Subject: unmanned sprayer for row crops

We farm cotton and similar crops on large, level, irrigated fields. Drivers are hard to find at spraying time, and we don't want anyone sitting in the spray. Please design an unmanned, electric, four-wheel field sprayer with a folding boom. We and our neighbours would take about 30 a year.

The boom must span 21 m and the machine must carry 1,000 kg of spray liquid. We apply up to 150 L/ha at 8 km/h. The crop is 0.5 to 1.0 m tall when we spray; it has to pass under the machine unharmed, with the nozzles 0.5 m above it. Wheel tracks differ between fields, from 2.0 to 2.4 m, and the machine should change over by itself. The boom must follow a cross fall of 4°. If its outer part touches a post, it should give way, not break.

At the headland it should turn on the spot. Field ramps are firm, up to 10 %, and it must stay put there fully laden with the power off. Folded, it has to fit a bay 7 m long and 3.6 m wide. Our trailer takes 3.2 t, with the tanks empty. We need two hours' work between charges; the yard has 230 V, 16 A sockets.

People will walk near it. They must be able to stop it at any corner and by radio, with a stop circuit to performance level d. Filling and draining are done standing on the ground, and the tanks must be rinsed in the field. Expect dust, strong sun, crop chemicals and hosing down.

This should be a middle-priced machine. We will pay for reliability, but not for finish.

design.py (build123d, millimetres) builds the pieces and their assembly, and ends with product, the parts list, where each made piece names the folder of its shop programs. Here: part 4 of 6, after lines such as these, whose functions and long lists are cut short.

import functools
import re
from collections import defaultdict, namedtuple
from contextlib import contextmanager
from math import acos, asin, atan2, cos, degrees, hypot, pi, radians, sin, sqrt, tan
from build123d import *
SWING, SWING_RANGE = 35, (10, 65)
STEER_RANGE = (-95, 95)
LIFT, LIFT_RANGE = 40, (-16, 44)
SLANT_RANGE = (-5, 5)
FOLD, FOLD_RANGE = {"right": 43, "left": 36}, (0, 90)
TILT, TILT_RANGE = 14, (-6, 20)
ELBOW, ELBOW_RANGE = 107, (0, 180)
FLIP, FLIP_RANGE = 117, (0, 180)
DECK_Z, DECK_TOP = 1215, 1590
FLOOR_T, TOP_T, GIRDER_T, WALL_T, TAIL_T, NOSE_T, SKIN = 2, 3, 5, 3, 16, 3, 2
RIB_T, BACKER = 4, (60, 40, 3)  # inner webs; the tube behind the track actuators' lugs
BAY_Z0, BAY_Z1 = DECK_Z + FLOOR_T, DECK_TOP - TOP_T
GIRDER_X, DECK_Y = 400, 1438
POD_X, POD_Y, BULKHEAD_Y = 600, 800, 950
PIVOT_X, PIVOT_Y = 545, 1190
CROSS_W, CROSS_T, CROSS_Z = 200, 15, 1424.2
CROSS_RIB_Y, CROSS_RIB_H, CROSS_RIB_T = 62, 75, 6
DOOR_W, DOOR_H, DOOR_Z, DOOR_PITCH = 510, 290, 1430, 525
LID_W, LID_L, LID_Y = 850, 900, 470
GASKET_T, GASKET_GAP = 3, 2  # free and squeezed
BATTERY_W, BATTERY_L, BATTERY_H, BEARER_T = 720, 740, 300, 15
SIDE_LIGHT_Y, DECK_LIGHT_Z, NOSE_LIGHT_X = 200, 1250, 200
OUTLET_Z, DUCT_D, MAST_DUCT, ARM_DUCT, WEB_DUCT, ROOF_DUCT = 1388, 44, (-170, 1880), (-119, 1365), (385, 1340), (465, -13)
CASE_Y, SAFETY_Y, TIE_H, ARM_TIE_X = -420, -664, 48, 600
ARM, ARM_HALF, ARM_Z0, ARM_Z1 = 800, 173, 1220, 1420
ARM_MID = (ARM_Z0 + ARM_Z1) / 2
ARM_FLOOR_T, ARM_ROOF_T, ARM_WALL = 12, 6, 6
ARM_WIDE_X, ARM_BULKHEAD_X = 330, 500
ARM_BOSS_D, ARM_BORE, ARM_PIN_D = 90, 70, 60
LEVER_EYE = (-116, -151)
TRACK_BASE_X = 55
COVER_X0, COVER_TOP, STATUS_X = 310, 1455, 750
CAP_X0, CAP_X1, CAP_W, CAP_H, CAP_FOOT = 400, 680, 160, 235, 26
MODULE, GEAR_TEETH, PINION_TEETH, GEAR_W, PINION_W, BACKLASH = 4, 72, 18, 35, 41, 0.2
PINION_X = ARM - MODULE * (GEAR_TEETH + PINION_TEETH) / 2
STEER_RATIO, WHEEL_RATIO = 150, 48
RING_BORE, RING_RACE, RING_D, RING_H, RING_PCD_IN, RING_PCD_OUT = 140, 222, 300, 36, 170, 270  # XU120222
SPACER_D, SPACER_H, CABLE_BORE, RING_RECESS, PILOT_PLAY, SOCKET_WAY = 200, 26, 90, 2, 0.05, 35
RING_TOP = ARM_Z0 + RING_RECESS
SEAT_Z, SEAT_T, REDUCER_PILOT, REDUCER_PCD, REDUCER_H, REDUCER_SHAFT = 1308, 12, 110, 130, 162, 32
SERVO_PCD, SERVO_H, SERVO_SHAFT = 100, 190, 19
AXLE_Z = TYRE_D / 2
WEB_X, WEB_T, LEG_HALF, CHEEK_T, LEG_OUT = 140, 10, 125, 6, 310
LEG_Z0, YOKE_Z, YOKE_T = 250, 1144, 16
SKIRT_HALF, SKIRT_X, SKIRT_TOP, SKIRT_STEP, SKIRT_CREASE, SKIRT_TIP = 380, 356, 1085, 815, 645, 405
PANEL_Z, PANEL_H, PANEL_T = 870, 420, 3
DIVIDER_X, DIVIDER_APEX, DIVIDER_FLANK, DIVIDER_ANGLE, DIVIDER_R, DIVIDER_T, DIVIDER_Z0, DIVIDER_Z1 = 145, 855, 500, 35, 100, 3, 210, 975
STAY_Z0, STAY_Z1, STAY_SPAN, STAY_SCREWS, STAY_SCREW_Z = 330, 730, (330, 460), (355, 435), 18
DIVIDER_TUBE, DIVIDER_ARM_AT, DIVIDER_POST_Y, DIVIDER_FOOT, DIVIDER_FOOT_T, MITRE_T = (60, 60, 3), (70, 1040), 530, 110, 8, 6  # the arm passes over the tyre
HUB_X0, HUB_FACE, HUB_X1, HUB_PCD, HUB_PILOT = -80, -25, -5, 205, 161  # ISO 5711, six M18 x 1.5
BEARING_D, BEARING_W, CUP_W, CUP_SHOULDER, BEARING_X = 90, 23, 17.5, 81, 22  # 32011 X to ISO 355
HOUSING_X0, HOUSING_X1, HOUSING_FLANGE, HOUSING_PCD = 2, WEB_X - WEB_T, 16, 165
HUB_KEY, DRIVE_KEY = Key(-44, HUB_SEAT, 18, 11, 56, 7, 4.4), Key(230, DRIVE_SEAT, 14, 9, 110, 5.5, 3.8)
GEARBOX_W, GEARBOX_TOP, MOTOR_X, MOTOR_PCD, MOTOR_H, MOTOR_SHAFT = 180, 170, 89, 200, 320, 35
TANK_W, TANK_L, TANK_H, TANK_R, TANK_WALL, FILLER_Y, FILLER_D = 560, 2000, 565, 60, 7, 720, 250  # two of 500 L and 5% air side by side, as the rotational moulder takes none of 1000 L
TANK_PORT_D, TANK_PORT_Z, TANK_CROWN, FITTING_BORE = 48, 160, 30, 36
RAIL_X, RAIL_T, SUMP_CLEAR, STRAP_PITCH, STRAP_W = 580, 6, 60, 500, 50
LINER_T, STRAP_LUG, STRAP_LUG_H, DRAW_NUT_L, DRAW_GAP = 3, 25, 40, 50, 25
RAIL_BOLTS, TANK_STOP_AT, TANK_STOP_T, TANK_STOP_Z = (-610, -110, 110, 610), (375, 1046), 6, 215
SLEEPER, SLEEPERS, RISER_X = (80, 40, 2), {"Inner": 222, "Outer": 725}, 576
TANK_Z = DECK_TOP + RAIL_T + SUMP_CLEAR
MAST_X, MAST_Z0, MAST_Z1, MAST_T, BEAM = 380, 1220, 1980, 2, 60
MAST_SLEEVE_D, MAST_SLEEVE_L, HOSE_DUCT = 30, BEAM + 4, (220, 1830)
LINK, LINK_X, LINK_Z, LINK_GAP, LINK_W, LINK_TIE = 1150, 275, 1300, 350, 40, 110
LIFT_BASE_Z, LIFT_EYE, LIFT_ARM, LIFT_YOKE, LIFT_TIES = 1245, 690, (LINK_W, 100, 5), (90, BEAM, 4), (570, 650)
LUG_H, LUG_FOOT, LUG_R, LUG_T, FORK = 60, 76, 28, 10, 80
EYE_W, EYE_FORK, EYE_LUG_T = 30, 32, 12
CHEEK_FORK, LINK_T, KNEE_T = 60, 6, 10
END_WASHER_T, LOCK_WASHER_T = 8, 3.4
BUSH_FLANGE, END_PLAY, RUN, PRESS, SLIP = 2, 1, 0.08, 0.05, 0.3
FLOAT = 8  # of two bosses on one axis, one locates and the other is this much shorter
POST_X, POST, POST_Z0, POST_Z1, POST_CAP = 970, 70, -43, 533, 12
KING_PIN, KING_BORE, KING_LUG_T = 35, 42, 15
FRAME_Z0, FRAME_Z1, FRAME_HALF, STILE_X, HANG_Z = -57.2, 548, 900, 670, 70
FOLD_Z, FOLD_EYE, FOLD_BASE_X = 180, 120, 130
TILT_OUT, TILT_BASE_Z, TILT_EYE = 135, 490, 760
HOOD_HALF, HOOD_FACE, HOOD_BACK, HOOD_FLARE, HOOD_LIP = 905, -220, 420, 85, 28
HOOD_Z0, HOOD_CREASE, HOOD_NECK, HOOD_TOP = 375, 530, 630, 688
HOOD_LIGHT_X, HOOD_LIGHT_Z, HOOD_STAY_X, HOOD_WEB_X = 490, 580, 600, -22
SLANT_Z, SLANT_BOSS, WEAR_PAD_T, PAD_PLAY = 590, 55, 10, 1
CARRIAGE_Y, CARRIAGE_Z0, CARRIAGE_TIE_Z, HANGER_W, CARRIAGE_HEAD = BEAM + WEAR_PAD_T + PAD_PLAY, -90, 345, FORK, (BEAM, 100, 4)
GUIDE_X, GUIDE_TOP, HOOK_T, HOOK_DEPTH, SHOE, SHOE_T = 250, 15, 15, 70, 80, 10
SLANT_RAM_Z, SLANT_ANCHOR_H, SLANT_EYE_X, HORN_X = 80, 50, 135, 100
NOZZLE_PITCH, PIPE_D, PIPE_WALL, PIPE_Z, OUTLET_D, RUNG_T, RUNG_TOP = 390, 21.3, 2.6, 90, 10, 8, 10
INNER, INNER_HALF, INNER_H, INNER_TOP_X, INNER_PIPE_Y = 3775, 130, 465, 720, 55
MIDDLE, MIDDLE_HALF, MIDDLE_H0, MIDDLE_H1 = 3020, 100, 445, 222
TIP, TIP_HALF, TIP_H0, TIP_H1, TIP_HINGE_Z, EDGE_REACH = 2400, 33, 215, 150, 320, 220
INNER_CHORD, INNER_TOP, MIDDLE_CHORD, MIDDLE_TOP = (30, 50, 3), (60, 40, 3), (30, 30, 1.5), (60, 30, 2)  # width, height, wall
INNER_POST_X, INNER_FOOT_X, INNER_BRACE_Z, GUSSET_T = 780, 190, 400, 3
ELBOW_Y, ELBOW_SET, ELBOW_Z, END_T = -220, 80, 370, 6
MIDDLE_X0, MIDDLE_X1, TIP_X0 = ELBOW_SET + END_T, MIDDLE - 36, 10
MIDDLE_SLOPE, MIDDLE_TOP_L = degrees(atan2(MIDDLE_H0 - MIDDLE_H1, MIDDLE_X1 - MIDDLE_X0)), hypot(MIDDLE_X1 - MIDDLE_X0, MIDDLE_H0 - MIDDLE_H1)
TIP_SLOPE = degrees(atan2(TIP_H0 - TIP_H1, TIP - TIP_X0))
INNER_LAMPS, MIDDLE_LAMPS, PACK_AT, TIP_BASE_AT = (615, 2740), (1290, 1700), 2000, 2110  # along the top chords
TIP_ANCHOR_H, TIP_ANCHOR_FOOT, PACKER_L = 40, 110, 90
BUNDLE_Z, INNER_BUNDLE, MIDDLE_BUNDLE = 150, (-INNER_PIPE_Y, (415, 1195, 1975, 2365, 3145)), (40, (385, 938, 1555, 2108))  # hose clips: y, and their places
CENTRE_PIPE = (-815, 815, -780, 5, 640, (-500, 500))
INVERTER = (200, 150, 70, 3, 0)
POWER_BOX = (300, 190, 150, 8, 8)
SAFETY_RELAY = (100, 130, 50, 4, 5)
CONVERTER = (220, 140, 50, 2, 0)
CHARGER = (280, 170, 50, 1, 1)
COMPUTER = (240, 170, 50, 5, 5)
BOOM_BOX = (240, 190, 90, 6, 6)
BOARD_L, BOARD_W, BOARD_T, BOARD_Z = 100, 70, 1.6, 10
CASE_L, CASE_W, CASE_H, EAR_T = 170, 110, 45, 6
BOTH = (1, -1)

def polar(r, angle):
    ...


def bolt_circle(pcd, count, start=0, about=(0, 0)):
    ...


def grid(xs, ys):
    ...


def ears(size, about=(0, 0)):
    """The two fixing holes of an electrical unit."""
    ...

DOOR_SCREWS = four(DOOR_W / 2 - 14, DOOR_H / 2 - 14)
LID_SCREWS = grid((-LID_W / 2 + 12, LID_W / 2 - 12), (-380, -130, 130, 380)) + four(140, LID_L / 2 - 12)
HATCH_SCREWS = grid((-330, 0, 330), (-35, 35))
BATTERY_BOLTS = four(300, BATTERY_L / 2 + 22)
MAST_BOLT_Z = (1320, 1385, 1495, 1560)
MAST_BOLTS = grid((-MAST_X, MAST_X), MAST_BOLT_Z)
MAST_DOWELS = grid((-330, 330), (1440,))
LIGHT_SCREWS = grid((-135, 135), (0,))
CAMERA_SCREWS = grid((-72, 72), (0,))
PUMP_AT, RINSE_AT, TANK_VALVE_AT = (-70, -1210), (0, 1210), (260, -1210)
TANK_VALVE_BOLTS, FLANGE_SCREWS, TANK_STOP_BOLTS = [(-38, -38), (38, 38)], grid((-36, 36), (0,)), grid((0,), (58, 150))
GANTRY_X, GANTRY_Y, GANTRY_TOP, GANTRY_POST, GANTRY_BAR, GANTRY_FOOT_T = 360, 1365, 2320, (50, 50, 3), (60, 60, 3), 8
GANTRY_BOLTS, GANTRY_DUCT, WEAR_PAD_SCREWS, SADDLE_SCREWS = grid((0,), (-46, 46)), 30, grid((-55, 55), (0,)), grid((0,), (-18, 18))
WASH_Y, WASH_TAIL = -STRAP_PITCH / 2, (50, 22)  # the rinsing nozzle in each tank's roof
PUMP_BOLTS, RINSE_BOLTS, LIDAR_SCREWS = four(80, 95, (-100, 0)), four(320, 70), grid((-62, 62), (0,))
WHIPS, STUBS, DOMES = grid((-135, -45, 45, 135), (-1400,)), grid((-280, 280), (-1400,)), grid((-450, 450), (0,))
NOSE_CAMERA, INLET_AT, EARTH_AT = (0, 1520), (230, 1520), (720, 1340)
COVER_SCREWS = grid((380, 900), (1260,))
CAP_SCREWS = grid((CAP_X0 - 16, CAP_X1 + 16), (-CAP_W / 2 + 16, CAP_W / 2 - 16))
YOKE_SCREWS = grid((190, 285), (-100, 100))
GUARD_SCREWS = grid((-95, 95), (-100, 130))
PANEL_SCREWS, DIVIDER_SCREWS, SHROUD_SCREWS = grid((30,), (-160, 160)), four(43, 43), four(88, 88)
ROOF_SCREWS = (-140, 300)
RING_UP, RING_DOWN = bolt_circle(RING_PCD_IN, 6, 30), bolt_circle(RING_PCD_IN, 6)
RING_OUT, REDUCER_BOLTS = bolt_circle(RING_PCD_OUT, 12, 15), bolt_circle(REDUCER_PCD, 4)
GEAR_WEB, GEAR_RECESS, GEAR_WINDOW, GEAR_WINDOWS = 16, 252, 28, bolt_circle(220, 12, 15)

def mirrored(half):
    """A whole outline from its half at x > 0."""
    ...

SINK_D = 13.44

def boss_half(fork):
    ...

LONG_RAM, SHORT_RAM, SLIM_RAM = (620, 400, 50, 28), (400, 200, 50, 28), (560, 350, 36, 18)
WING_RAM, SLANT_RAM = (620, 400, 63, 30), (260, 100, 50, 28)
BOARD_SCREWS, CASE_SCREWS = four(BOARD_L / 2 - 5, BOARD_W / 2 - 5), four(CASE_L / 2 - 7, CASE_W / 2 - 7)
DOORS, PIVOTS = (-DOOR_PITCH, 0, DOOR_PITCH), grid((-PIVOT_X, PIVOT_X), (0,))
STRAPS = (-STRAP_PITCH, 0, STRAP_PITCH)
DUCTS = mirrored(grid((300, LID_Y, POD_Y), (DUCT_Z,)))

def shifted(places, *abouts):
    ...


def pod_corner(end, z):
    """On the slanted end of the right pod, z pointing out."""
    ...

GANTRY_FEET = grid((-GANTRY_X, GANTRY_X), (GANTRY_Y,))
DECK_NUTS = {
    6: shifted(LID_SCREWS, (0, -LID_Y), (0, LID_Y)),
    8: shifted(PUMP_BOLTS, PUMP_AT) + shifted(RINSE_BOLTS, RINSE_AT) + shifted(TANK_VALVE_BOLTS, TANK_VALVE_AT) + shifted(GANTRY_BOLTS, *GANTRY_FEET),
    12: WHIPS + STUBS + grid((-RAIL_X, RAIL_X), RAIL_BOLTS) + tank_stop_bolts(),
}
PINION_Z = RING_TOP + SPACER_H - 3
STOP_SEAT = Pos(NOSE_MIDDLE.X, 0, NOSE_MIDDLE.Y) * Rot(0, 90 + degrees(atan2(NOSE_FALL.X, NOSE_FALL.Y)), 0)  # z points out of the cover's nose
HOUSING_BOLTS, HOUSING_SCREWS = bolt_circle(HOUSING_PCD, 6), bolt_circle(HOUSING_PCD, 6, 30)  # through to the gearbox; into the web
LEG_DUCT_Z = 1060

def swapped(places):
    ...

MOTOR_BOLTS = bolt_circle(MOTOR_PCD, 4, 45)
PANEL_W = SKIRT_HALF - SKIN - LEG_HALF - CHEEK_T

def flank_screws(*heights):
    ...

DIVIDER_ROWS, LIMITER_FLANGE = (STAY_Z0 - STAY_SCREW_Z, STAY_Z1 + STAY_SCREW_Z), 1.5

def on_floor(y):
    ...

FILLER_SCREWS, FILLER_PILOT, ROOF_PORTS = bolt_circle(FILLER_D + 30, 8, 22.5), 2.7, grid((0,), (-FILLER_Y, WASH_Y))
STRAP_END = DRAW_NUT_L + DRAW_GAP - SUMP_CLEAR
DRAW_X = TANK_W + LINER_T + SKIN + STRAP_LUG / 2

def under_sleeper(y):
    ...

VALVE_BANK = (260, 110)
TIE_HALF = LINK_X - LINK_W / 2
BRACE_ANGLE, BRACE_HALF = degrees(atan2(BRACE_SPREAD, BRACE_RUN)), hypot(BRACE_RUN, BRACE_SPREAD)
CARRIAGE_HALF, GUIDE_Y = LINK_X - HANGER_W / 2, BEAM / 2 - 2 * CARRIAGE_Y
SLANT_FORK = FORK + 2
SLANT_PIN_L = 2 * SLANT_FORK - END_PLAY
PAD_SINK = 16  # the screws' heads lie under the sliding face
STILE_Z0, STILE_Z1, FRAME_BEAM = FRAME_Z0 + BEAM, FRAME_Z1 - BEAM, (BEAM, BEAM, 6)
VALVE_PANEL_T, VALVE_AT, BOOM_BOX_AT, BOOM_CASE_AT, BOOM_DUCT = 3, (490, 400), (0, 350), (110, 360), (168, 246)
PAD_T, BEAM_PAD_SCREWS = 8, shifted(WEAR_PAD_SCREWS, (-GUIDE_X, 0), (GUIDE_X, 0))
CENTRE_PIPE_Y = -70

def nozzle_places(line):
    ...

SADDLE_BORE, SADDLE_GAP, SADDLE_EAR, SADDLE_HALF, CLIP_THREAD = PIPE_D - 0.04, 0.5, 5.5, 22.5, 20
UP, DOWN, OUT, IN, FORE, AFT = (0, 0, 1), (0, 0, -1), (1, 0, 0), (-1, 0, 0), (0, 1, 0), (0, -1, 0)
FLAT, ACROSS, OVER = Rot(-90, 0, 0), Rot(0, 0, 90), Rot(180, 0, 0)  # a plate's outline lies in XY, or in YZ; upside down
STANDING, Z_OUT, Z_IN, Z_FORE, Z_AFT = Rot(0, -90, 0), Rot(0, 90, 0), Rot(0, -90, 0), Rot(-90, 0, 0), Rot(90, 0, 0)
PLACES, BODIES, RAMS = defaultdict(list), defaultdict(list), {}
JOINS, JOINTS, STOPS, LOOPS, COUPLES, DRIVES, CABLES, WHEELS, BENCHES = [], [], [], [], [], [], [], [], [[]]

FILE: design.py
class Link:
    """A body with a frame on it. All is laid out front right; sides mirrors it to the left and to the rear."""

    def __init__(self, body, frame=Location(), sides=(1, 1)):
        self.body, self.frame, self.sides = body, frame, sides

    def on(self, place=Location(), body=None):
        return Link(body or self.body, self.frame * place, self.sides)

    def point(self, *at):
        x, y, z = (self.frame * Pos(*at)).position
        return Vector(x * self.sides[0], y * self.sides[1], z)

    def way(self, *along):
        return self.point(*along) - self.point(0, 0, 0)

    def run(self, *corners):
        return [(self.body, self.point(*corner)) for corner in corners]

    def step(self, names, way, travel):
        """way: the direction that it comes from, or a list of straight moves from its place outward."""
        route = {"path": [self.way(*move) for move in way]} if isinstance(way, list) else {"from": self.way(*way).normalized(), "travel": travel}
        BENCHES[-1].append({"put": list(names), **route})

    def copy(self, piece, place=Location(), **joins):
        seat = self.on(place)
        PLACES[piece].append(Plane(seat.point(0, 0, 0), seat.way(*OUT), seat.way(*UP)).location)
        name = f"{piece}-{len(PLACES[piece])}"
        BODIES[self.body].append(name)
        JOINS.extend([name, other, kind] for kind, others in joins.items() for other in others)
        return name

    def put(self, piece, place=Location(), way=UP, travel=300, **joins):
        name = self.copy(piece, place, **joins)
        self.step([name], way, travel)
        return name

    def each(self, piece, face, places=((0, 0),), way=UP, travel=100, **joins):
        """Copies standing on a face, put in one step."""
        seat = self.on(face)
        names = [seat.copy(piece, Pos(*p), **joins) for p in places]
        seat.step(names, way, travel)
        return names

    def fit(self, piece, face, screw, holes, grip=5, way=UP):
        """A unit on a face, with its screws."""
        self.each(piece, face, way=way, travel=300)
        self.each(screw, face * Pos(0, 0, grip), holes)

    def nuts(self, d, face, holes, sheet):
        self.each(f"Rivet nut M{d}", face, holes, crimp=[sheet])

    def mount(self, piece, face, holes, sheet, way=UP):
        """A lamp or sensor, screwed to rivet nuts in a thin wall."""
        self.nuts(5, face, holes, sheet)
        self.fit(piece, face, "Button screw M5x16", holes, way=way)

    def hinge(self, name, moves, axis, limits=None, drawn=0, at=(0, 0, 0)):
        joint = {"name": name, "type": "hinge", "on": self.body, "moves": moves.body, "at": moves.point(*at), "axis": moves.way(*axis) * moves.sides[0] * moves.sides[1]}
        JOINTS.append(joint | ({"range": [end - drawn for end in limits]} if limits else {}))

    @contextmanager
    def aside(self, name, way=UP, travel=600):
        """What is put meanwhile is built on a bench, and then comes in as one."""
        BENCHES.append([])
        yield
        steps = BENCHES.pop()
        BENCHES[-1].append({"group": name, "steps": steps})
        self.step([f"@{name}"], way, travel)


def drive(joint, by, rated, peak, speed):
    # A cylinder is rated where its lever is shortest, and its "brake" is its load-holding valves
    DRIVES.append({"joint": joint, "by": list(by), "rated": rated, "peak": peak, "speed": speed, "brake": True})


def lugs(seat, piece, base, fork=FORK, t=LUG_T, way=OUT):
    """Two lugs on what lies toward -x; here and below, a seat's y is the pin's axis."""
    pair = [seat.copy(piece, Pos(0, s * (fork + t) / 2, 0), weld=[base]) for s in BOTH]
    seat.step(pair, way, 100)
    return pair


def eye_lugs(seat, base, piece="Eye lug", way=OUT):
    lugs(seat, piece, base, EYE_FORK, EYE_LUG_T, way)


def bushes(seat, piece, boss, fork=FORK):
    for turn in (Z_FORE, Z_AFT):
        seat.each(piece, turn * Pos(0, 0, boss_half(fork)), travel=40, press=[boss])


def bushed_bosses(seats, holders, pieces=("Hinge boss", "Floating boss")):
    """Seats come in pairs on one axis: the first boss locates in its fork, and the second floats."""
    bosses = [seat.each(pieces[k % 2], Z_FORE, weld=holder)[0] for k, (seat, holder) in enumerate(zip(seats, holders))]
    for k, (seat, boss) in enumerate(zip(seats, bosses)):
        bushes(seat, "Hinge bush", boss, FORK - k % 2 * FLOAT)


def clamp_on_chord(link, ridge, at, chord):
    """A cable clamp on the forward face of a top chord."""
    face = ridge * Pos(at, MIDDLE_TOP[0] / 2, 0) * Z_FORE
    link.nuts(6, face, [(0, 0)], chord)
    link.each("Cable clamp", face)


PINS = {"Hinge pin": (FORK + 2 * LUG_T, 20), "Rocker pin": (FORK + 2 * LUG_T, 16), "Link pin": (CHEEK_FORK + 2 * LINK_T, 16), "Eye pin": (EYE_FORK + 2 * EYE_LUG_T, 16)}


def pinned(seat, piece):
    grip, size = PINS[piece]
    seat.each(piece, Z_FORE * Pos(0, 0, grip / 2), travel=grip + 35)
    seat.each(f"Lock nut M{size}", Z_AFT * Pos(0, 0, grip / 2), travel=35)


def aim(a, b):
    """At a in the XZ plane, x toward b."""
    return Pos(a[0], 0, a[1]) * Rot(0, -heading(a, b), 0)


def heading(a, b):
    return degrees(atan2(b[1] - a[1], b[0] - a[0]))


def steps(low, high):
    return [low + (high - low) * k / 36 for k in range(37)]


def swing(angles, drawn):
    """The range of an idle hinge in a linkage, to whole degrees."""
    turns = [(angle - drawn + 180) % 360 - 180 for angle in angles]
    return round(min(turns)) - 1, round(max(turns)) + 1


def ram(name, base, eye, kind="Actuator", size=LONG_RAM, way=UP, roll=Location(), pin=pinned):
    """A cylinder from the base seat to the eye seat, pinned at its base."""
    x, _, z = (base.frame.inverse() * eye.frame).position
    barrel = base.on(aim((0, 0), (x, z)), f"{name} barrel")
    rod = barrel.on(Pos(hypot(x, z), 0, 0), f"{name} rod")
    pair = barrel.copy(f"{kind} barrel", roll), rod.copy(f"{kind} rod")
    barrel.step(pair, way, 600 if way == OUT else 250)
    pin(base, "Eye pin")
    RAMS[name] = barrel.on(roll)
    joint = next(joint for joint in JOINTS if joint["moves"] == eye.body)
    reaches = [(eye.point(0, 0, 0) - joint["at"]).rotate(Axis((0, 0, 0), joint["axis"]), turn) + joint["at"] - base.point(0, 0, 0) for turn in steps(*joint["range"])]
    base.hinge(f"{name} base", barrel, AFT, swing([heading((0, 0), (v.dot(base.way(*OUT)), v.dot(base.way(*UP)))) for v in reaches], heading((0, 0), (x, z))))
    out = hypot(x, z) - size[0]
    JOINTS.append({"name": f"{name} stroke", "type": "slide", "on": barrel.body, "moves": rod.body, "at": rod.point(0, 0, 0), "axis": rod.way(*OUT), "range": [-out, size[1] - out]})
    LOOPS.append({"between": [rod.body, eye.body], "at": eye.point(0, 0, 0), "axis": eye.way(*FORE)})
    return pair


def keeper(link, face):
    link.each("End washer", face)
    link.fit("Wedge lock washer", face * Pos(0, 0, END_WASHER_T), "Bolt M16x40", [(0, 0)], LOCK_WASHER_T)


def control_unit(seat, name):
    with seat.aside(name):
        seat.put("Board case")
        seat.fit("Control board", Pos(0, 0, BOARD_Z), "Cap screw M3x8", BOARD_SCREWS, BOARD_T)
        seat.fit("Board case lid", Pos(0, 0, CASE_H), "Cap screw M4x12", CASE_SCREWS, 3)
    seat.each("Cap screw M6x12", Pos(0, 0, EAR_T), ears((CASE_L, CASE_W)))


DECK = Link("deck")
HANDS = {"right": (1, 1), "left": (-1, 1)}
CORNERS = {"rear right": (1, -1), "rear left": (-1, -1), "front right": (1, 1), "front left": (-1, 1)}
ON_SIDE = Plane.YZ.location  # x runs forward and y up on a face that looks right


def girder_seat(y):
    return Pos(GIRDER_X, y, DOOR_Z) * ON_SIDE


SAFETY_SEAT = girder_seat(SAFETY_Y) * Rot(0, 0, -90)  # its +x end points down


def track_base(sides):
    return Link("deck", Pos(TRACK_BASE_X, BULKHEAD_Y + LUG_H, ARM_MID) * ACROSS * Z_AFT, sides)


def build_deck():
    ends, flanks = [Link("deck", sides=(1, s)) for s in BOTH], [Link("deck", sides=s) for s in HANDS.values()]
    floor = DECK.put("Deck floor", Pos(0, 0, DECK_Z + FLOOR_T / 2) * FLAT)
    girders = [DECK.put(piece, Pos(s * (GIRDER_X - GIRDER_T / 2), 0, 0) * ACROSS, weld=[floor]) for piece, s in (("Right girder", 1), ("Left girder", -1))]
    for end in ends:
        lower = end.put("Cross plate", Pos(0, PIVOT_Y, DECK_Z - CROSS_T / 2) * FLAT, DOWN, weld=[floor])
        web = end.put("Cross web", Pos(0, PIVOT_Y + CROSS_RIB_Y, 0), weld=[floor, *girders])
        upper = end.put("Cross plate", Pos(0, PIVOT_Y, CROSS_Z + CROSS_T / 2) * FLAT, OUT, 1300, weld=[web, *girders])
        for cross, face in ((lower, Pos(0, PIVOT_Y, DECK_Z) * OVER), (upper, Pos(0, PIVOT_Y, CROSS_Z))):
            end.each("Pivot eye", face, PIVOTS, weld=[cross])
        for s in BOTH:
            end.put("Cross rib", Pos(0, PIVOT_Y + s * CROSS_RIB_Y, CROSS_Z + CROSS_T), OUT, 1300, weld=[upper, *girders])
        bulkhead = end.put("Deck bulkhead", Pos(0, BULKHEAD_Y - RIB_T / 2, 0), weld=[floor, *girders])
        end.put("Bulkhead backer", Pos(0, BULKHEAD_Y - RIB_T - BACKER[1] / 2, ARM_MID) * FLAT, weld=[bulkhead, *girders])
        for s in BOTH:
            eye_lugs(track_base((s, end.sides[1])), bulkhead, "Black eye lug", [(10, 0, 0), (0, 400, 0)])
            end.put("Battery bearer", Pos(0, LID_Y + s * BATTERY_BOLTS[1][1], BAY_Z0 + BEARER_T / 2) * FLAT, weld=[floor, *girders])
    walls = [flank.put("Pod wall", weld=[floor, beam]) for flank, beam in zip(flanks, girders)]
    top = DECK.put("Deck top", Pos(0, 0, DECK_TOP - TOP_T / 2) * FLAT, weld=girders + walls)
    tail = DECK.put("Tail plate", Pos(0, -DECK_Y - TAIL_T / 2, 0), AFT, weld=[top, *girders])
    front = DECK.put("Nose plate", Pos(0, DECK_Y + NOSE_T / 2, 0), FORE, weld=[top, floor, *girders])
    DECK.each("Dowel", Pos(0, -DECK_Y, 0) * Z_AFT, MAST_DOWELS, press=[tail])

    for flank, beam, wall in zip(flanks, girders, walls):
        flank.each("Girder grommet", Pos(GIRDER_X, 0, 0) * ON_SIDE, DUCTS, [(0, 0, 60), (0, -100, 0)], snap=[beam])
        for end in BOTH:
            flank.each("Thin grommet", pod_corner(end, OUTLET_Z), travel=20, snap=[wall])
    right, left = flanks
    for flank, piece, size, y in ((right, "Converter", CONVERTER, DOORS[0]), (right, "Charger", CHARGER, DOORS[2]), (left, "Computer", COMPUTER, DOORS[2])):
        flank.fit(piece, girder_seat(y), "Cap screw M6x12", ears(size), EAR_T)
    control_unit(left.on(girder_seat(CASE_Y)), "carrier control unit")
    left.fit("Safety relay", SAFETY_SEAT, "Cap screw M6x12", ears(SAFETY_RELAY), EAR_T)
    right.fit("Earth lug", Pos(GIRDER_X, *EARTH_AT) * ON_SIDE, "Cap screw M6x10", [(0, 0)], 2)
    for flank, wall in zip(flanks, walls):
        flank.fit("Power box", girder_seat(0), "Cap screw M6x12", ears(POWER_BOX), EAR_T)
        flank.nuts(6, Pos(POD_X, 0, DOOR_Z) * ON_SIDE, shifted(DOOR_SCREWS, *grid(DOORS, (0,))), wall)
        for end in BOTH:
            flank.mount("Light bar", Pos(POD_X, end * SIDE_LIGHT_Y, DECK_LIGHT_Z) * ON_SIDE, LIGHT_SCREWS, wall)
        for piece, y in zip(("Side door", "Isolator door", "Side door"), DOORS):
            flank.put("Door gasket", Pos(POD_X + GASKET_T / 2, y, DOOR_Z) * ACROSS, OUT, glue=[wall])
            flank.put(piece, Pos(POD_X + GASKET_GAP + SKIN / 2, y, DOOR_Z) * ACROSS, OUT)
            flank.each("Button screw M6x16", Pos(POD_X + GASKET_GAP + SKIN, y, DOOR_Z) * ON_SIDE, DOOR_SCREWS)
    nose, belly = DECK.on(Pos(0, DECK_Y + NOSE_T, 0)), Pos(0, 0, DECK_Z) * OVER
    for s in BOTH:
        nose.mount("Light bar", Pos(s * NOSE_LIGHT_X, 0, DECK_LIGHT_Z) * Z_FORE, LIGHT_SCREWS, front)
    nose.mount("Camera", Pos(0, 0, NOSE_CAMERA[1]) * Z_FORE, CAMERA_SCREWS, front)
    nose.mount("Charging socket", Pos(INLET_AT[0], 0, INLET_AT[1]) * Z_FORE, FLANGE_SCREWS, front)
    DECK.mount("Fill coupling", Pos(*TANK_VALVE_AT) * belly, FLANGE_SCREWS, floor)
    for d, places in DECK_NUTS.items():
        DECK.nuts(d, Pos(0, 0, DECK_TOP), places, top)
    for bay in (DECK.on(Rot(0, 0, turn) * Pos(0, LID_Y, 0)) for turn in (0, 180)):
        bay.fit("Battery", Pos(0, 0, BAY_Z0 + BEARER_T), "Cap screw M12x20", BATTERY_BOLTS, 8)
        bay.put("Lid gasket", Pos(0, 0, DECK_TOP + GASKET_T / 2) * FLAT, glue=[top])
        bay.put("Deck lid", Pos(0, 0, DECK_TOP + GASKET_GAP + SKIN / 2) * FLAT)
        bay.each("Button screw M6x16", Pos(0, 0, DECK_TOP + GASKET_GAP + SKIN), LID_SCREWS)
    DECK.nuts(6, belly, HATCH_SCREWS, floor)
    DECK.put("Belly hatch", Pos(0, 0, DECK_Z - SKIN / 2) * FLAT, DOWN)
    DECK.each("Button screw M6x16", belly * Pos(0, 0, SKIN), HATCH_SCREWS)


def arm_link(corner):
    return Link(f"{corner} arm", Pos(PIVOT_X, PIVOT_Y, 0) * Rot(0, 0, SWING), CORNERS[corner])


def leg_link(corner):
    return arm_link(corner).on(Pos(ARM, 0, 0) * Rot(0, 0, -SWING), f"{corner} leg")


PANEL_Y = LEG_HALF + CHEEK_T + PANEL_W / 2
INVERTER_SEAT = Plane((WEB_X + PANEL_T, PANEL_Y, PANEL_Z - 70), UP, OUT).location


def build_wheel_drive(corner, leg):
    axle = leg.on(Pos(0, 0, AXLE_Z) * Z_OUT)
    wheel = axle.on(body=f"{corner} wheel")
    JOINTS.append({"name": wheel.body, "type": "hinge", "on": leg.body, "moves": wheel.body, "at": wheel.point(0, 0, 0), "axis": IN})

    def bearing(place, housing, way):
        pair = axle.copy("Wheel bearing cup", place, press=[housing]), wheel.copy("Wheel bearing cone", place)
        axle.step(pair, way, 300)
        return pair[1]

    with axle.aside(f"{corner} axle cartridge", DOWN):
        housing = axle.put("Bearing housing")
        cone = bearing(Pos(0, 0, BEARING_X + BEARING_W) * OVER, housing, DOWN)
        axle.put("Hub seal", Pos(0, 0, HOUSING_X0), DOWN, press=[housing])
        shaft = wheel.put("Axle", way=DOWN, press=[cone])
        JOINS.append([bearing(Pos(0, 0, HOUSING_X1 - BEARING_W), housing, UP), shaft, "press"])
        wheel.put("Axle nut", Pos(0, 0, HOUSING_X1))
        for piece, key in (("Hub key", HUB_KEY), ("Drive key", DRIVE_KEY)):
            wheel.each(piece, Pos(key.shaft / 2 - key.depth, 0, key.at) * Z_OUT)
    flange = Pos(0, 0, HOUSING_X1 - HOUSING_FLANGE) * OVER
    axle.each("Cap screw M10x25", flange, swapped(HOUSING_SCREWS))
    box = leg.on(Pos(WEB_X, 0, AXLE_Z))
    motor = box.on(Pos(MOTOR_X, 0, GEARBOX_TOP))
    rotor = motor.on(body=f"{corner} wheel rotor")
    with leg.aside(f"{corner} gear motor", OUT):
        gears = box.copy("Wheel gearbox"), box.on(body=wheel.body).copy("Gearbox output"), rotor.copy("Gearbox input", Pos(0, 0, -GEARBOX_TOP))
        box.step(gears, UP, 300)
        pair = motor.copy("Wheel motor"), rotor.copy("Wheel rotor")
        motor.step(pair, UP, 300)
        motor.each("Cap screw M12x35", Pos(0, 0, 16), MOTOR_BOLTS)
    axle.each("Cap screw M12x45", flange, swapped(HOUSING_BOLTS))
    wheel.put("Wheel hub", way=DOWN, press=[shaft])
    wheel.each("Hub nut", Pos(0, 0, HUB_X0) * OVER)
    leg.hinge(rotor.body, rotor, UP)
    COUPLES.append({"follows": rotor.body, "drive": wheel.body, "ratio": WHEEL_RATIO, "between": [gears[2], gears[1]], "unit": True})
    drive(wheel.body, pair, 720, 1500, 375)
    return wheel


def build_divider(corner, leg):
    forward, (x, z) = Rot(0, 0, 90 * leg.sides[1]), DIVIDER_ARM_AT  # all four point forward
    nose, bracket = leg.on(Pos(DIVIDER_X, 0, 0) * forward), leg.on(Pos(x, 0, z) * forward)
    with bracket.aside(f"{corner} crop divider", OUT):
        foot = bracket.put("Divider foot", Pos(LEG_HALF + CHEEK_T + DIVIDER_FOOT_T / 2, 0, 0) * ACROSS)
        arm = bracket.put("Divider arm", way=OUT, weld=[foot])
        mitre = bracket.put("Mitre plate", Pos(DIVIDER_POST_Y, 0, 0) * Rot(0, 45, 0) * ACROSS, OUT, weld=[arm])
        post = bracket.put("Divider post", Pos(DIVIDER_POST_Y, 0, -z) * STANDING, OUT, weld=[mitre])
        for place in (Pos(0, 0, STAY_Z1) * OVER, Pos(0, 0, STAY_Z0)):
            nose.put("Divider stay", place, DOWN, 500, weld=[post])
        nose.put("Crop divider", way=OUT)
        for seat in flank_screws(*DIVIDER_ROWS):
            nose.fit("Compression limiter", seat, "Button screw M6x16", [(0, 0)], LIMITER_FLANGE)
            nose.each("Lock nut M6", seat * Pos(0, 0, -DIVIDER_T - PANEL_T) * OVER)
    bracket.each("Cap screw M8x25", Pos(LEG_HALF + CHEEK_T + DIVIDER_FOOT_T, 0, 0) * Z_OUT, DIVIDER_SCREWS)
    bracket.each("Lock nut M8", Pos(LEG_HALF, 0, 0) * Z_IN, DIVIDER_SCREWS)


def build_leg(corner, arm):
    leg = leg_link(corner)
    yoke = leg.put("Leg yoke", Pos(0, 0, YOKE_Z + YOKE_T / 2) * FLAT)
    web = leg.put("Leg web", Pos(WEB_X - WEB_T / 2, 0, 0) * ACROSS, DOWN, weld=[yoke])
    for s in BOTH:
        leg.put("Leg cheek", Pos(0, s * (LEG_HALF + CHEEK_T / 2), 0), (0, s, 0), weld=[yoke, web])
    leg.each("Cable gland", Pos(WEB_X, 0, LEG_DUCT_Z) * Z_OUT)
    leg.fit("Ring shroud", Pos(0, 0, YOKE_Z + YOKE_T), "Button screw M6x10", SHROUD_SCREWS, SKIN)
    leg.put("Steering spacer", Pos(0, 0, YOKE_Z + YOKE_T))
    leg.step([leg.copy("Slewing inner ring", Pos(0, 0, RING_TOP - RING_H)), arm.copy("Slewing outer ring", Pos(ARM, 0, RING_TOP - RING_H))], UP, 100)
    leg.each("Bolt M16x70", Pos(0, 0, YOKE_Z) * OVER, RING_DOWN)
    arm.hinge(f"{corner} steering", leg, UP, STEER_RANGE)
    for s in BOTH:
        panel = leg.on(Plane((WEB_X, s * PANEL_Y, PANEL_Z), (0, s, 0), OUT).location)
        panel.nuts(6, Pos(PANEL_W / 2, 0, 0) * ON_SIDE, [(b, a) for a, b in PANEL_SCREWS], panel.put("Leg back panel", way=OUT))
        panel.each("Cap screw M6x10", Pos(PANEL_T - PANEL_W / 2, 0, 0) * ON_SIDE, [(b, a) for a, b in PANEL_SCREWS])
    leg.each("Inverter", INVERTER_SEAT, travel=300)
    leg.each("Button screw M6x20", INVERTER_SEAT * Pos(0, 0, -PANEL_T) * OVER, ears(INVERTER))
    leg.each("Lock nut M6", INVERTER_SEAT * Pos(0, 0, EAR_T), ears(INVERTER))
    wheel = build_wheel_drive(corner, leg)
    with leg.aside(f"{corner} gearbox guard", OUT):
        guard = leg.put("Gearbox guard", Pos(WEB_X, 0, AXLE_Z))
        leg.each("Guard boss", Pos(WEB_X + GEARBOX_W + SKIN, 0, AXLE_Z + 15) * ON_SIDE, weld=[guard])
    leg.each("Button screw M6x12", Pos(WEB_X + GEARBOX_W + SKIN, 0, AXLE_Z) * ON_SIDE, GUARD_SCREWS)
    leg.put("Leg cap", way=OUT)
    leg.each("Button screw M6x10", Pos(0, 0, YOKE_Z + YOKE_T + SKIN), YOKE_SCREWS)
    leg.put("Leg cover", way=OUT)
    for turn in (Z_FORE, Z_AFT):
        leg.each("Button screw M6x10", Pos(WEB_X, 0, PANEL_Z) * turn * Pos(0, 0, SKIRT_HALF), PANEL_SCREWS)
    build_divider(corner, leg)
    tread = Location() if leg.sides[1] > 0 else OVER  # the chevrons of diagonally opposite wheels point the same way
    wheel.step([wheel.copy("Rim"), tyre := wheel.copy("Tyre", tread)], DOWN, 400)
    wheel.each("Wheel bolt", Pos(0, 0, HUB_FACE - 8) * OVER, bolt_circle(HUB_PCD, 6))
    WHEELS.append([wheel.body, tyre])


def build_steering(corner, arm):
    leg, seat = leg_link(corner), arm.on(Pos(PINION_X, 0, SEAT_Z))
    leg.put("Steering spacer", Pos(0, 0, RING_TOP) * Rot(0, 0, 30))
    gear = leg.copy("Steering gear", Pos(0, 0, RING_TOP + SPACER_H))
    arm.step([gear], [(0, 0, 8), (330, 0, 0)], 0)
    leg.each("Bolt M16x70", Pos(0, 0, RING_TOP + SPACER_H + GEAR_WEB), RING_UP)
    ratio = GEAR_TEETH / PINION_TEETH
    pinion = seat.on(Rot(0, 0, 180 / PINION_TEETH + ratio * SWING), f"{corner} pinion")
    rotor = seat.on(body=f"{corner} steering rotor")
    with arm.aside(f"{corner} steering reducer"):
        gears = seat.copy("Steering reducer"), pinion.copy("Reducer output"), rotor.copy("Reducer input")
        seat.step(gears, UP, 300)
        teeth = pinion.put("Steering pinion", Pos(0, 0, PINION_Z - SEAT_Z), DOWN)
        pinion.fit("Pinion washer", Pos(0, 0, PINION_Z - SEAT_Z) * OVER, "Button screw M6x10", [(0, 0)], 3)
    seat.each("Cap screw M8x25", Pos(0, 0, 14), REDUCER_BOLTS)
    pair = seat.copy("Steering motor", Pos(0, 0, REDUCER_H)), rotor.copy("Steering rotor", Pos(0, 0, REDUCER_H))
    seat.step(pair, UP, 100)
    seat.each("Cap screw M6x20", Pos(0, 0, REDUCER_H + 10), bolt_circle(SERVO_PCD, 4, 45))
    arm.hinge(pinion.body, pinion, UP)
    arm.hinge(rotor.body, rotor, UP)
    COUPLES.append({"follows": pinion.body, "drive": f"{corner} steering", "ratio": -ratio, "between": [teeth, gear]})
    COUPLES.append({"follows": rotor.body, "drive": pinion.body, "ratio": STEER_RATIO, "between": [gears[2], gears[1]], "unit": True})
    drive(f"{corner} steering", pair, 1000, 1600, 30)
    with arm.aside(f"{corner} arm cover"):
        arm.put("Arm cover")
        with arm.aside(f"{corner} motor cap"):
            cap = arm.put("Motor cap", Pos(0, 0, COVER_TOP))
            for s in BOTH:
                arm.put("Motor cap side", Pos(0, s * (CAP_W + SKIN) / 2, COVER_TOP), (0, s, 0), weld=[cap])
        arm.each("Button screw M5x16", Pos(0, 0, COVER_TOP + SKIN), CAP_SCREWS)
        arm.each("Lock nut M5", Pos(0, 0, COVER_TOP - SKIN) * OVER, CAP_SCREWS)
        arm.put("Front lamp" if arm.sides[1] > 0 else "Rear lamp", Pos(STATUS_X, 0, COVER_TOP))
        arm.each("Lamp nut", Pos(STATUS_X, 0, COVER_TOP - SKIN) * OVER)
        arm.each("Stop button", STOP_SEAT)
        arm.each("Button nut", STOP_SEAT * Pos(0, 0, -SKIN) * OVER)
    arm.each("Button screw M6x10", Pos(0, -ARM_HALF - SKIN, 0) * Z_AFT, COVER_SCREWS)
    arm.each("Button screw M6x10", Pos(0, ARM_HALF + SKIN, 0) * Z_FORE, [(x, -z) for x, z in COVER_SCREWS])


def build_corner(corner):
    arm = arm_link(corner)
    eye = arm.on(Pos(*LEVER_EYE, ARM_MID) * Z_AFT)
    DECK.hinge(f"{corner} track", arm, UP, SWING_RANGE, SWING)
    drive(f"{corner} track", ram(f"{corner} track", track_base(arm.sides), eye, "Track actuator", SHORT_RAM, OUT, Z_FORE), 2000, 3400, 3)
    with arm.on(Rot(0, 0, -SWING)).aside(f"{corner} corner", OUT, 900):
        floor = arm.put("Arm floor", Pos(0, 0, ARM_Z0 + ARM_FLOOR_T / 2))
        boss = arm.put("Arm boss", Pos(0, 0, ARM_Z0), weld=[floor])
        webs = [arm.put("Arm web", Pos(0, s * (ARM_BOSS_D + RIB_T) / 2, 0), weld=[floor, boss]) for s in BOTH]
        for s in BOTH:
            arm.put("Arm lever", Pos(0, 0, ARM_MID + s * (EYE_FORK + EYE_LUG_T) / 2) * FLAT, IN, weld=[boss, *webs])
        bulkhead = arm.put("Arm bulkhead", Pos(ARM_BULKHEAD_X + ARM_WALL / 2, 0, 0) * ACROSS, weld=[floor, *webs])
        walls = [arm.put("Arm side", Pos(0, s * (ARM_HALF - ARM_WALL / 2), 0), weld=[floor, bulkhead]) for s in BOTH]
        arm.put("Reducer seat", Pos(0, 0, SEAT_Z - SEAT_T / 2) * FLAT, weld=[bulkhead, *walls])
        roof = arm.put("Arm roof", Pos(0, 0, ARM_Z1 - ARM_ROOF_T / 2) * FLAT, weld=[boss, bulkhead, *webs, *walls])
        arm.each("Grommet", Pos(ARM_BULKHEAD_X + ARM_WALL, 0, 0) * ON_SIDE, [ARM_DUCT], travel=500, snap=[bulkhead])
        arm.each("Grommet", Pos(0, 0, ARM_Z1), [ROOF_DUCT], snap=[roof])
        arm.each("Web grommet", Pos(0, -ARM_BOSS_D / 2 - RIB_T, 0) * Z_AFT, [WEB_DUCT], [(0, 0, 20), (-250, 0, 0), (0, 0, 150)], snap=[webs[1]])
        arm.each("Cable clamp", Pos(ARM_TIE_X, ARM_WALL - ARM_HALF, ARM_DUCT[1]) * Z_FORE)
        for face in (Pos(0, 0, ARM_Z1), Pos(0, 0, ARM_Z0) * OVER):
            arm.each("Arm bush", face, press=[boss])
        with arm.aside(f"{corner} leg", DOWN):
            build_leg(corner, arm)
        arm.each("Bolt M16x40", Pos(ARM, 0, ARM_Z0 + ARM_FLOOR_T), RING_OUT, travel=250)
        build_steering(corner, arm)
    pivot = arm.on(body="deck")
    pivot.put("Arm pin", Pos(0, 0, CROSS_Z + CROSS_T))
    keeper(pivot, Pos(0, 0, DECK_Z - CROSS_T) * OVER)
    pinned(eye, "Eye pin")


def tank_port(side, way):
    """The return port in a tank's rear wall, or the outlet in its sump: z points out, and x toward the other tank."""
    y, z = {AFT: (-TANK_L / 2, TANK_PORT_Z), DOWN: (0, 0)}[way]
    return DECK.on(Plane((side * TANK_W / 2, y, TANK_Z + z), (-side, 0, 0), way).location)


def build_tank():
    draws = grid((-DRAW_X, DRAW_X), (0,))
    with DECK.aside("tank module"):
        rails = [Link("deck", sides=s).put("Cradle rail", Pos(RAIL_X, 0, DECK_TOP + RAIL_T / 2) * FLAT) for s in HANDS.values()]
        for end, (kind, y) in grid(BOTH, SLEEPERS.items()):
            bed = Link("deck", Pos(0, 0, TANK_Z), (1, end))
            risers = [bed.put(f"{kind} riser", Pos(s * RISER_X, under_sleeper(y).Y, 0) * ACROSS * STANDING, weld=[rail]) for s, rail in zip(BOTH, rails)]
            bed.put("Cradle sleeper", on_floor(y) * Pos(0, 0, -SLEEPER[1] / 2), weld=risers)
        for s, rail in zip(BOTH, rails):
            DECK.each("Draw nut", Pos(s * DRAW_X, 0, DECK_TOP + RAIL_T), grid((0,), STRAPS), weld=[rail])
        for hand, s in zip(HANDS, BOTH):
            seat = DECK.on(Pos(s * TANK_W / 2, 0, TANK_Z))
            with DECK.aside(f"{hand} tank"):
                tank = seat.put("Tank")
                tank_port(s, DOWN).put("Suction tee" if s > 0 else "Tank elbow", weld=[tank])  # spin welded
                with (port := tank_port(s, AFT)).aside(f"{hand} return fitting"):
                    port.put("Return tee" if s > 0 else "Tank elbow", weld=[tank])
                    port.each("Jet agitator", Pos(0, 0, -TANK_WALL) * OVER)
                seat.fit("Rinsing nozzle", Pos(0, WASH_Y, TANK_H + TANK_CROWN), "Tapping screw", FLANGE_SCREWS, 4)
                seat.fit("Tank lid", Pos(0, FILLER_Y, TANK_H + TANK_CROWN), "Tapping screw", FILLER_SCREWS, 4)
                seat.fit("Level sensor", Pos(0, -FILLER_Y, TANK_H + TANK_CROWN), "Tapping screw", FLANGE_SCREWS, 4)
        for k, y in enumerate(STRAPS, 1):
            seat = DECK.on(Pos(0, y, TANK_Z))
            with seat.aside(f"strap {k}"):
                strap = seat.put("Tank strap")
                seat.each("Strap lug", Pos(0, 0, STRAP_END), draws, DOWN, weld=[strap])
                seat.put("Strap liner", way=DOWN, travel=600, glue=[strap])
            seat.each("Bolt M12x90", Pos(0, 0, STRAP_END + STRAP_LUG_H) * ACROSS, swapped(draws))
    DECK.each("Bolt M12x30", Pos(0, 0, DECK_TOP + RAIL_T), grid((-RAIL_X, RAIL_X), RAIL_BOLTS))
    for turn, s in grid((0, 180), BOTH):
        stop = DECK.on(Rot(0, 0, turn) * Pos(s * TANK_STOP_AT[0], TANK_STOP_AT[1], DECK_TOP))
        stud = stop.on(Pos(0, 0, TANK_STOP_Z) * Z_FORE)
        with stop.aside(f"tank stop {len(PLACES['Tank stop']) + 1}"):
            stud.put("Tank buffer", Pos(0, 0, TANK_L / 2 - TANK_STOP_AT[1]))
            stud.put("Nut M12", OVER)
            stop.put("Tank stop", way=FORE)
            stud.put("Nut M12", Pos(0, 0, TANK_STOP_T))
        stop.each("Bolt M12x30", Pos(0, 0, TANK_STOP_T), TANK_STOP_BOLTS)
    for piece, at, bolts in (("Spray pump", PUMP_AT, PUMP_BOLTS), ("Tank valve", TANK_VALVE_AT, TANK_VALVE_BOLTS), ("Rinse tank", RINSE_AT, RINSE_BOLTS)):
        DECK.fit(piece, Pos(*at, DECK_TOP), "Cap screw M8x25", bolts, 10)


def build_sensors():
    DECK.each("Whip antenna", Pos(0, 0, DECK_TOP), WHIPS)
    DECK.each("Stub antenna", Pos(0, 0, DECK_TOP), STUBS)
    crown = Pos(0, GANTRY_Y, GANTRY_TOP)
    with DECK.aside("sensor gantry"):
        bar = DECK.put("Gantry bar", crown * Pos(0, 0, -GANTRY_BAR[1] / 2))
        for at in GANTRY_FEET:
            post = DECK.put("Gantry post", Pos(*at) * STANDING, DOWN, weld=[bar])
            DECK.put("Gantry foot", Pos(*at, DECK_TOP + GANTRY_FOOT_T / 2) * FLAT, DOWN, weld=[post])
        DECK.nuts(12, crown, DOMES, bar)
        DECK.mount("Lidar", crown, LIDAR_SCREWS, bar)
        DECK.each("Dome antenna", crown, DOMES)
    DECK.each("Cap screw M8x25", Pos(0, 0, DECK_TOP + GANTRY_FOOT_T), shifted(GANTRY_BOLTS, *GANTRY_FEET))


MAST_Y = -DECK_Y - TAIL_T - MAST_T
LINK_Y = MAST_Y - BEAM - LUG_H
REARWARD = Rot(0, 0, -90)
CARRIAGE = Link("carriage", Pos(0, LINK_Y - polar(LINK, LIFT)[0] - LUG_H - BEAM / 2, LINK_Z + polar(LINK, LIFT)[1] - HANG_Z))
BOOM = CARRIAGE.on(Pos(0, -CARRIAGE_Y, 0), "boom")

LIFT_FRAMES = [Link(name, Pos(0, LINK_Y, z) * REARWARD * Rot(0, -LIFT, 0)) for name, z in (("lower lift frame", LINK_Z), ("upper lift frame", LINK_Z + LINK_GAP))]


def mast_seat(side, x, z):
    return Link("deck", Pos(x, LINK_Y, z) * REARWARD, (side, 1))


def hanger_seat(side, z):
    return Link(CARRIAGE.body, CARRIAGE.frame * Pos(LINK_X, BEAM / 2 + LUG_H, z) * ACROSS * OVER, (side, 1))


def build_lift():
    lower, upper = LIFT_FRAMES
    with DECK.aside("mast", AFT):
        panel, uprights = DECK.put("Mast panel", Pos(0, MAST_Y + MAST_T / 2, 0)), []
        for hand, s in zip(HANDS, BOTH):
            with DECK.aside(f"{hand} mast upright", AFT):  # the sleeves are welded to both walls, and dressed flush in front
                uprights.append(DECK.put("Mast upright", Pos(s * MAST_X, MAST_Y - BEAM / 2, 0) * STANDING, weld=[panel]))
                DECK.each("Mast sleeve", Pos(0, MAST_Y, 0) * Z_AFT, grid((s * MAST_X,), MAST_BOLT_Z), weld=uprights[-1:])
        for z in (LINK_Z, LINK_Z + LINK_GAP):
            beam = DECK.put("Mast beam", Pos(0, MAST_Y - BEAM / 2, z), AFT, weld=[panel, *uprights])
            for s in BOTH:
                lugs(mast_seat(s, LINK_X, z), "Hinge lug", beam)
        for s, upright in zip(BOTH, uprights):
            eye_lugs(mast_seat(s, MAST_X, LIFT_BASE_Z), upright, "Black eye lug")
    for piece, out in (("Wedge lock washer", MAST_SLEEVE_L), ("Bolt M16x90", MAST_SLEEVE_L + LOCK_WASHER_T)):
        DECK.each(piece, Pos(0, MAST_Y - out, 0) * Z_AFT, MAST_BOLTS)
    DECK.each("Mast grommet", Pos(0, MAST_Y, 0) * Z_AFT, [MAST_DUCT, *mirrored([HOSE_DUCT])], travel=200, snap=[panel])
    eyes = [Link(upper.body, upper.frame * Pos(LIFT_EYE, MAST_X, LIFT_ARM[1] / 2 - LUG_H) * Z_OUT, (s, 1)) for s in BOTH]
    for frame, member in zip(LIFT_FRAMES, ("Lift link", "Lift arm")):
        with frame.aside(frame.body, OUT):
            ties = [frame.copy("Lift tie", Pos(x, 0, 0) * ACROSS) for x in (LINK_TIE, LINK - LINK_TIE)]
            arms = [frame.put(member, Pos(0, LINK_X, 0), weld=ties)]
            frame.step(ties, UP, 100)
            arms.append(frame.put(member, Pos(0, -LINK_X, 0), weld=ties))
            if frame is lower:
                cross = frame.on(Pos(LINK / 2, 0, 0) * FLAT)
                brace = cross.put("Lift brace", Rot(0, -BRACE_ANGLE, 0), FORE, weld=ties)
                for turn, tie in zip((180, 0), ties):
                    cross.put("Lift half brace", Rot(0, BRACE_ANGLE + turn, 0), FORE, weld=[brace, tie])
            else:
                yoke = frame.put("Lift yoke", Pos(LIFT_EYE, 0, (LIFT_ARM[1] + BEAM) / 2) * ACROSS, weld=arms)
                for eye in eyes:
                    eye_lugs(eye, yoke, "Black eye lug")
            seats = [frame.on(Pos(x, s * LINK_X, 0)) for x in (0, LINK) for s in BOTH]
            bushed_bosses(seats, [[arm] for arm in arms] * 2, ("Lift boss", "Floating lift boss"))
            if frame is upper:
                for s, turn in zip(BOTH, (Z_AFT, Z_FORE)):
                    frame.each("Cable clamp", Pos(0, s * TIE_HALF, 0) * turn, grid(LIFT_TIES, (0,)))
                frame.each("Cable clamp", Pos(LIFT_EYE, MAST_DUCT[0], LIFT_ARM[1] / 2) * OVER)
        for s, turn in zip(BOTH, (OVER, Location())):
            pinned(frame.on(Pos(0, s * LINK_X, 0) * turn, "deck"), "Hinge pin")
    DECK.hinge("lift", upper, AFT, LIFT_RANGE, LIFT)
    DECK.hinge("lower lift frame", lower, AFT, LIFT_RANGE, LIFT)
    upper.hinge("boom hanger", upper.on(Pos(LINK, 0, 0), CARRIAGE.body), FORE, LIFT_RANGE, LIFT)
    LOOPS.append({"between": [lower.body, CARRIAGE.body], "at": lower.point(LINK, 0, 0), "axis": OUT})
    for hand, s, eye in zip(HANDS, BOTH, eyes):
        pair = ram(f"{hand} lift", mast_seat(s, MAST_X, LIFT_BASE_Z), eye, way=DOWN)
        pinned(eye, "Eye pin")
    drive("lift", pair, 11000, 12600, 5)  # both actuators lift, and the rating is theirs together; only one can be named


PANEL_FACE = -BEAM / 2 - VALVE_PANEL_T
CENTRE_PIPE_SEAT = Pos(0, CENTRE_PIPE_Y, STILE_Z0 + RUNG_T + PIPE_Z - RUNG_TOP)
HOOD_FRONT = Pos(0, HOOD_FACE, HOOD_LIGHT_Z) * Z_AFT
VALVE_SEAT = Plane((VALVE_AT[0], PANEL_FACE - PAD_T, VALVE_AT[1]), DOWN, AFT).location
BOOM_BOX_SEAT = Pos(BOOM_BOX_AT[0], PANEL_FACE - PAD_T, BOOM_BOX_AT[1]) * Z_AFT
BOOM_CASE_SEAT = Plane((BOOM_CASE_AT[0], PAD_T - BEAM / 2, BOOM_CASE_AT[1]), DOWN, FORE).location


def spray_line(seat, piece, line, way, cap="Pipe plug"):
    """The pipe gets its clips, plugs and feed on a bench; clips and nozzles are then screwed on from below. The seat's x is the pipe's axis."""
    nozzles, feed = grid(nozzle_places(line), (0,)), seat.on(Pos(line[4], 0, 0))
    with seat.aside(f"{seat.body} spray line", way):
        pipe = seat.put(piece)
        for x in line[5]:
            seat.put("Pipe clip", Pos(x, 0, 0), OUT, line[1] - x + 30, clamp=[pipe])
        seat.each("Pipe plug", Pos(line[0], 0, 0) * Z_IN, travel=20, press=[pipe])
        seat.each(cap, Pos(line[1], 0, 0) * Z_OUT, travel=20, press=[pipe])
        feed.put("Feed saddle", travel=30, clamp=[pipe])
        feed.each("Saddle cap", OVER, travel=30, clamp=[pipe])
        feed.each("Cap screw M4x16", Pos(0, 0, SADDLE_EAR), SADDLE_SCREWS)
        seat.each("Saddle cap", Location(), nozzles, travel=30, clamp=[pipe])
    seat.each("Cap screw M8x25", Pos(0, 0, RUNG_TOP - RUNG_T - PIPE_Z) * OVER, grid(line[5], (0,)))
    seat.each("Nozzle", Location(), nozzles, DOWN, 150, clamp=[pipe])
    seat.each("Cap screw M4x16", Pos(0, 0, -SADDLE_EAR) * OVER, shifted(SADDLE_SCREWS, *nozzles))


def hose_clips(link, y, places):
    link.each("Hose clip", Pos(0, y, BUNDLE_Z), grid(places, (0,)), [(0, 0, 2), (62, 0, 0), (0, 0, -250)])
    link.each("Cap screw M8x25", Pos(0, y, RUNG_TOP - RUNG_T) * OVER, grid(places, (0,)))


SLANT_BASE = CARRIAGE.on(Pos(SLANT_ANCHOR_H + LUG_T - CARRIAGE_HALF, 0, SLANT_RAM_Z) * OVER)


def build_carriage():
    pivot = CARRIAGE.on(Pos(0, 0, SLANT_Z))
    with CARRIAGE.aside(CARRIAGE.body, AFT):
        bars = [pivot.put("Carriage head"), CARRIAGE.put("Carriage tie", Pos(0, 0, CARRIAGE_TIE_Z), AFT)]
        for s in BOTH:
            hanger = CARRIAGE.put("Hanger stile", Pos(s * LINK_X, 0, 0) * STANDING, (s, 0, 0), weld=bars)
            guide = CARRIAGE.on(Pos(s * (CARRIAGE_HALF - HOOK_T / 2), 0, 0))
            hook = guide.put("Guide hook", ACROSS, DOWN, weld=[hanger])
            guide.put("Guide shoe", Pos(0, GUIDE_Y - SHOE_T / 2, 0), weld=[hook])
            forks = [lugs(hanger_seat(s, z), "Hanger lug", hanger) for z in (HANG_Z, HANG_Z + LINK_GAP)]
        eye_lugs(SLANT_BASE, forks[0][1], "Slant anchor")
        bushes(pivot, "King bush", pivot.each("Slant boss", Z_FORE, weld=bars[:1])[0], SLANT_FORK)
    for z in (HANG_Z, HANG_Z + LINK_GAP):
        for s in BOTH:
            pinned(hanger_seat(s, z), "Hinge pin")


def pinned_from_above(seat, piece):
    """The pin comes down in front of the carriage, passes over the lugs and goes in from behind."""
    grip, size = PINS[piece]
    seat.each(piece, Z_FORE * Pos(0, 0, grip / 2), way=[(0, 0, 82), (0, 52, 0), (0, 0, -165), (0, 700, 0)])
    seat.each(f"Lock nut M{size}", Z_AFT * Pos(0, 0, grip / 2), travel=35)


def build_pendulum():
    front = Pos(0, (SLANT_FORK - END_PLAY) / 2, SLANT_Z)
    CARRIAGE.put("Slant pin", front * Z_AFT, FORE)
    for face in (front * Z_FORE, front * Z_AFT * Pos(0, 0, SLANT_PIN_L)):
        keeper(CARRIAGE, face)
    CARRIAGE.hinge("slant", BOOM, AFT, SLANT_RANGE, at=(0, 0, SLANT_Z))
    eye = BOOM.on(Pos(SLANT_EYE_X, CARRIAGE_Y, SLANT_RAM_Z) * OVER)
    drive("slant", ram("slant", SLANT_BASE, eye, "Slant actuator", SLANT_RAM, [(0, 0, -65), (0, -120, 0)], pin=pinned_from_above), 7000, 10500, 2)
    pinned_from_above(eye, "Eye pin")


def build_centre_frame():
    with BOOM.aside("centre frame", [(0, 0, 100), (0, -600, 0)]):
        beams = [BOOM.put("Lower beam", Pos(0, 0, FRAME_Z0 + BEAM / 2))]
        hangers = [BOOM.put("Middle stile", Pos(s * GUIDE_X, 0, 0) * STANDING, weld=beams) for s in BOTH]
        stiles = [BOOM.put("Frame stile" if x else "Middle stile", Pos(x, 0, 0) * STANDING, weld=beams) for x in (-STILE_X, 0, STILE_X)]
        beams.append(BOOM.put("Upper beam", Pos(0, 0, FRAME_Z1 - BEAM / 2), weld=hangers + stiles))
        horn = BOOM.put("Slant horn", Pos(HORN_X, 0, FRAME_Z0 + BEAM / 2) * ACROSS, FORE, weld=beams[:1])
        pivot = BOOM.on(Pos(0, CARRIAGE_Y - SLANT_PIN_L / 2, SLANT_Z))
        boss = pivot.each("Slant boss", Z_FORE, weld=[BOOM.put("Slant cheek", Pos(0, s * 16, 0), weld=beams[1:]) for s in BOTH])[0]
        for s in BOTH:
            side = Link(BOOM.body, BOOM.frame, (s, 1))
            BOOM.put("Slant lug", Pos(0, CARRIAGE_Y + s * (EYE_FORK + EYE_LUG_T) / 2, 0), weld=[horn])
            for z, beam, way in zip((FRAME_Z0 - KING_LUG_T / 2, FRAME_Z1 + KING_LUG_T / 2), beams, (DOWN, UP)):
                side.put("King lug", Pos(POST_X, 0, z) * FLAT, way, weld=[beam])
            BOOM.put("Fold anchor", Pos(0, 0, FOLD_Z + s * (EYE_FORK + EYE_LUG_T) / 2) * FLAT, AFT, weld=[stiles[1], *hangers])
        stays = [BOOM.put("Hood stay", Pos(s * HOOD_STAY_X, 0, 0), weld=beams[1:]) for s in BOTH]
        for s, stay in zip(BOTH, stays):
            BOOM.put("Hood gusset", Pos(s * HOOD_STAY_X + HOOD_WEB_X + GUSSET_T, 0, FRAME_Z1), OUT, 60, weld=[beams[1], stay])
        panel = BOOM.put("Valve panel", Pos(0, PANEL_FACE + VALVE_PANEL_T / 2, 0), AFT, weld=hangers + stiles)
        banks = [(Link(BOOM.body, BOOM.frame, s), VALVE_SEAT, VALVE_BANK[::-1]) for s in HANDS.values()]
        for link, seat, size in (*banks, (BOOM, BOOM_BOX_SEAT, BOOM_BOX), (BOOM, BOOM_CASE_SEAT, (CASE_L, CASE_W))):
            for at in ears(size):
                link.on(seat).put("Screw pad", Pos(*at, -PAD_T / 2) * FLAT, weld=[panel])
        bushes(pivot, "King bush", boss, SLANT_FORK)
        for z, turn in ((FRAME_Z1 - BEAM / 2, Z_FORE), (FRAME_Z0 + BEAM / 2, Z_FORE), (FRAME_Z0 + BEAM / 2, Z_AFT)):
            for s in BOTH:
                BOOM.fit("Wear pad", Pos(s * GUIDE_X, 0, z) * turn * Pos(0, 0, BEAM / 2), "Countersunk screw M6x16", WEAR_PAD_SCREWS, WEAR_PAD_T - (PAD_SINK - SINK_D) / 2)
        for s, stay in zip(BOTH, stays):
            BOOM.nuts(6, Pos(s * HOOD_STAY_X, 0, HOOD_TOP), grid((0,), ROOF_SCREWS), stay)
        BOOM.each("Thin grommet", Pos(0, PANEL_FACE, 0) * Z_AFT, mirrored([BOOM_DUCT]), travel=20, snap=[panel])
        with BOOM.aside("nozzle bar", AFT):
            bar = BOOM.put("Nozzle bar", Pos(0, -INNER_HALF, 0))
            for x in CENTRE_PIPE[5]:
                BOOM.put("Nozzle bar arm", Pos(x, 0, STILE_Z0 + RUNG_T / 2) * FLAT, weld=[bar])
        BOOM.each("Button screw M6x16", Pos(0, 0, STILE_Z0 + RUNG_T), grid(CENTRE_PIPE[5], (-12, 12)))
        spray_line(BOOM.on(CENTRE_PIPE_SEAT), "Centre pipe", CENTRE_PIPE, [(0, 0, 26), (0, -200, 0)])
        for link, seat, size in banks:
            link.fit("Valve bank", seat, "Cap screw M6x12", ears(size), EAR_T)
        control_unit(BOOM.on(BOOM_CASE_SEAT), "spray control unit")


def build_hood():
    BOOM.fit("Boom box", BOOM_BOX_SEAT, "Cap screw M6x12", ears(BOOM_BOX), EAR_T)
    with BOOM.aside("hood"):
        roof = BOOM.put("Hood roof", Pos(0, 0, HOOD_TOP + SKIN / 2) * FLAT)
        for piece in ("Hood face", "Right hood side", "Left hood side"):
            BOOM.put(piece, way=DOWN, weld=[roof])  # spot welded along the lips
        BOOM.put("Camera shield", Pos(0, HOOD_FACE - SKIN / 2, HOOD_LIGHT_Z), AFT)
        for piece, x, out, holes in (("Light bar", -HOOD_LIGHT_X, 0, LIGHT_SCREWS), ("Camera", 0, SKIN, CAMERA_SCREWS), ("Light bar", HOOD_LIGHT_X, 0, LIGHT_SCREWS)):
            BOOM.fit(piece, HOOD_FRONT * Pos(x, 0, out), "Button screw M5x16", holes)
            BOOM.each("Lock nut M5", HOOD_FRONT * Pos(x, 0, -SKIN) * OVER, holes)
    BOOM.each("Button screw M6x16", Pos(0, 0, HOOD_TOP + SKIN), grid((-HOOD_STAY_X, HOOD_STAY_X), ROOF_SCREWS))


def wing_links(hand):
    post = Link(f"{hand} king post", BOOM.frame * Pos(POST_X, 0, 0) * Rot(0, 0, FOLD[hand]), HANDS[hand])
    inner = post.on(Pos(TILT_OUT, 0, 0) * Rot(0, -TILT, 0), f"{hand} inner section")
    middle = inner.on(Pos(INNER, ELBOW_Y, 0) * Rot(0, 0, -ELBOW) * Pos(0, -ELBOW_Y, 0), f"{hand} middle section")
    tip = middle.on(Pos(MIDDLE, 0, TIP_HINGE_Z) * Rot(0, -FLIP, 0) * Pos(0, 0, -TIP_HINGE_Z), f"{hand} tip section")
    return post, inner, middle, tip


TILT_BASE = Pos(POST / 2 + LUG_H, 0, TILT_BASE_Z)
TILT_ROD = Pos(TILT_EYE, 0, INNER_H + INNER_TOP[1] / 2 + LUG_H) * STANDING
INNER_RIDGE = Pos(INNER_TOP_X, 0, INNER_H)
MIDDLE_RIDGE = Pos(MIDDLE_X0, 0, MIDDLE_H0) * Rot(0, MIDDLE_SLOPE, 0)
TIP_RIDGE = Pos(TIP_X0, 0, TIP_H0) * Rot(0, TIP_SLOPE, 0)
TIP_BASE = MIDDLE_RIDGE * Pos(TIP_BASE_AT, 0, MIDDLE_TOP[1] / 2 + TIP_ANCHOR_H) * STANDING
INNER_SENSOR, MIDDLE_SENSOR = (3050, INNER_HALF + 50), (2620, MIDDLE_HALF + 50)
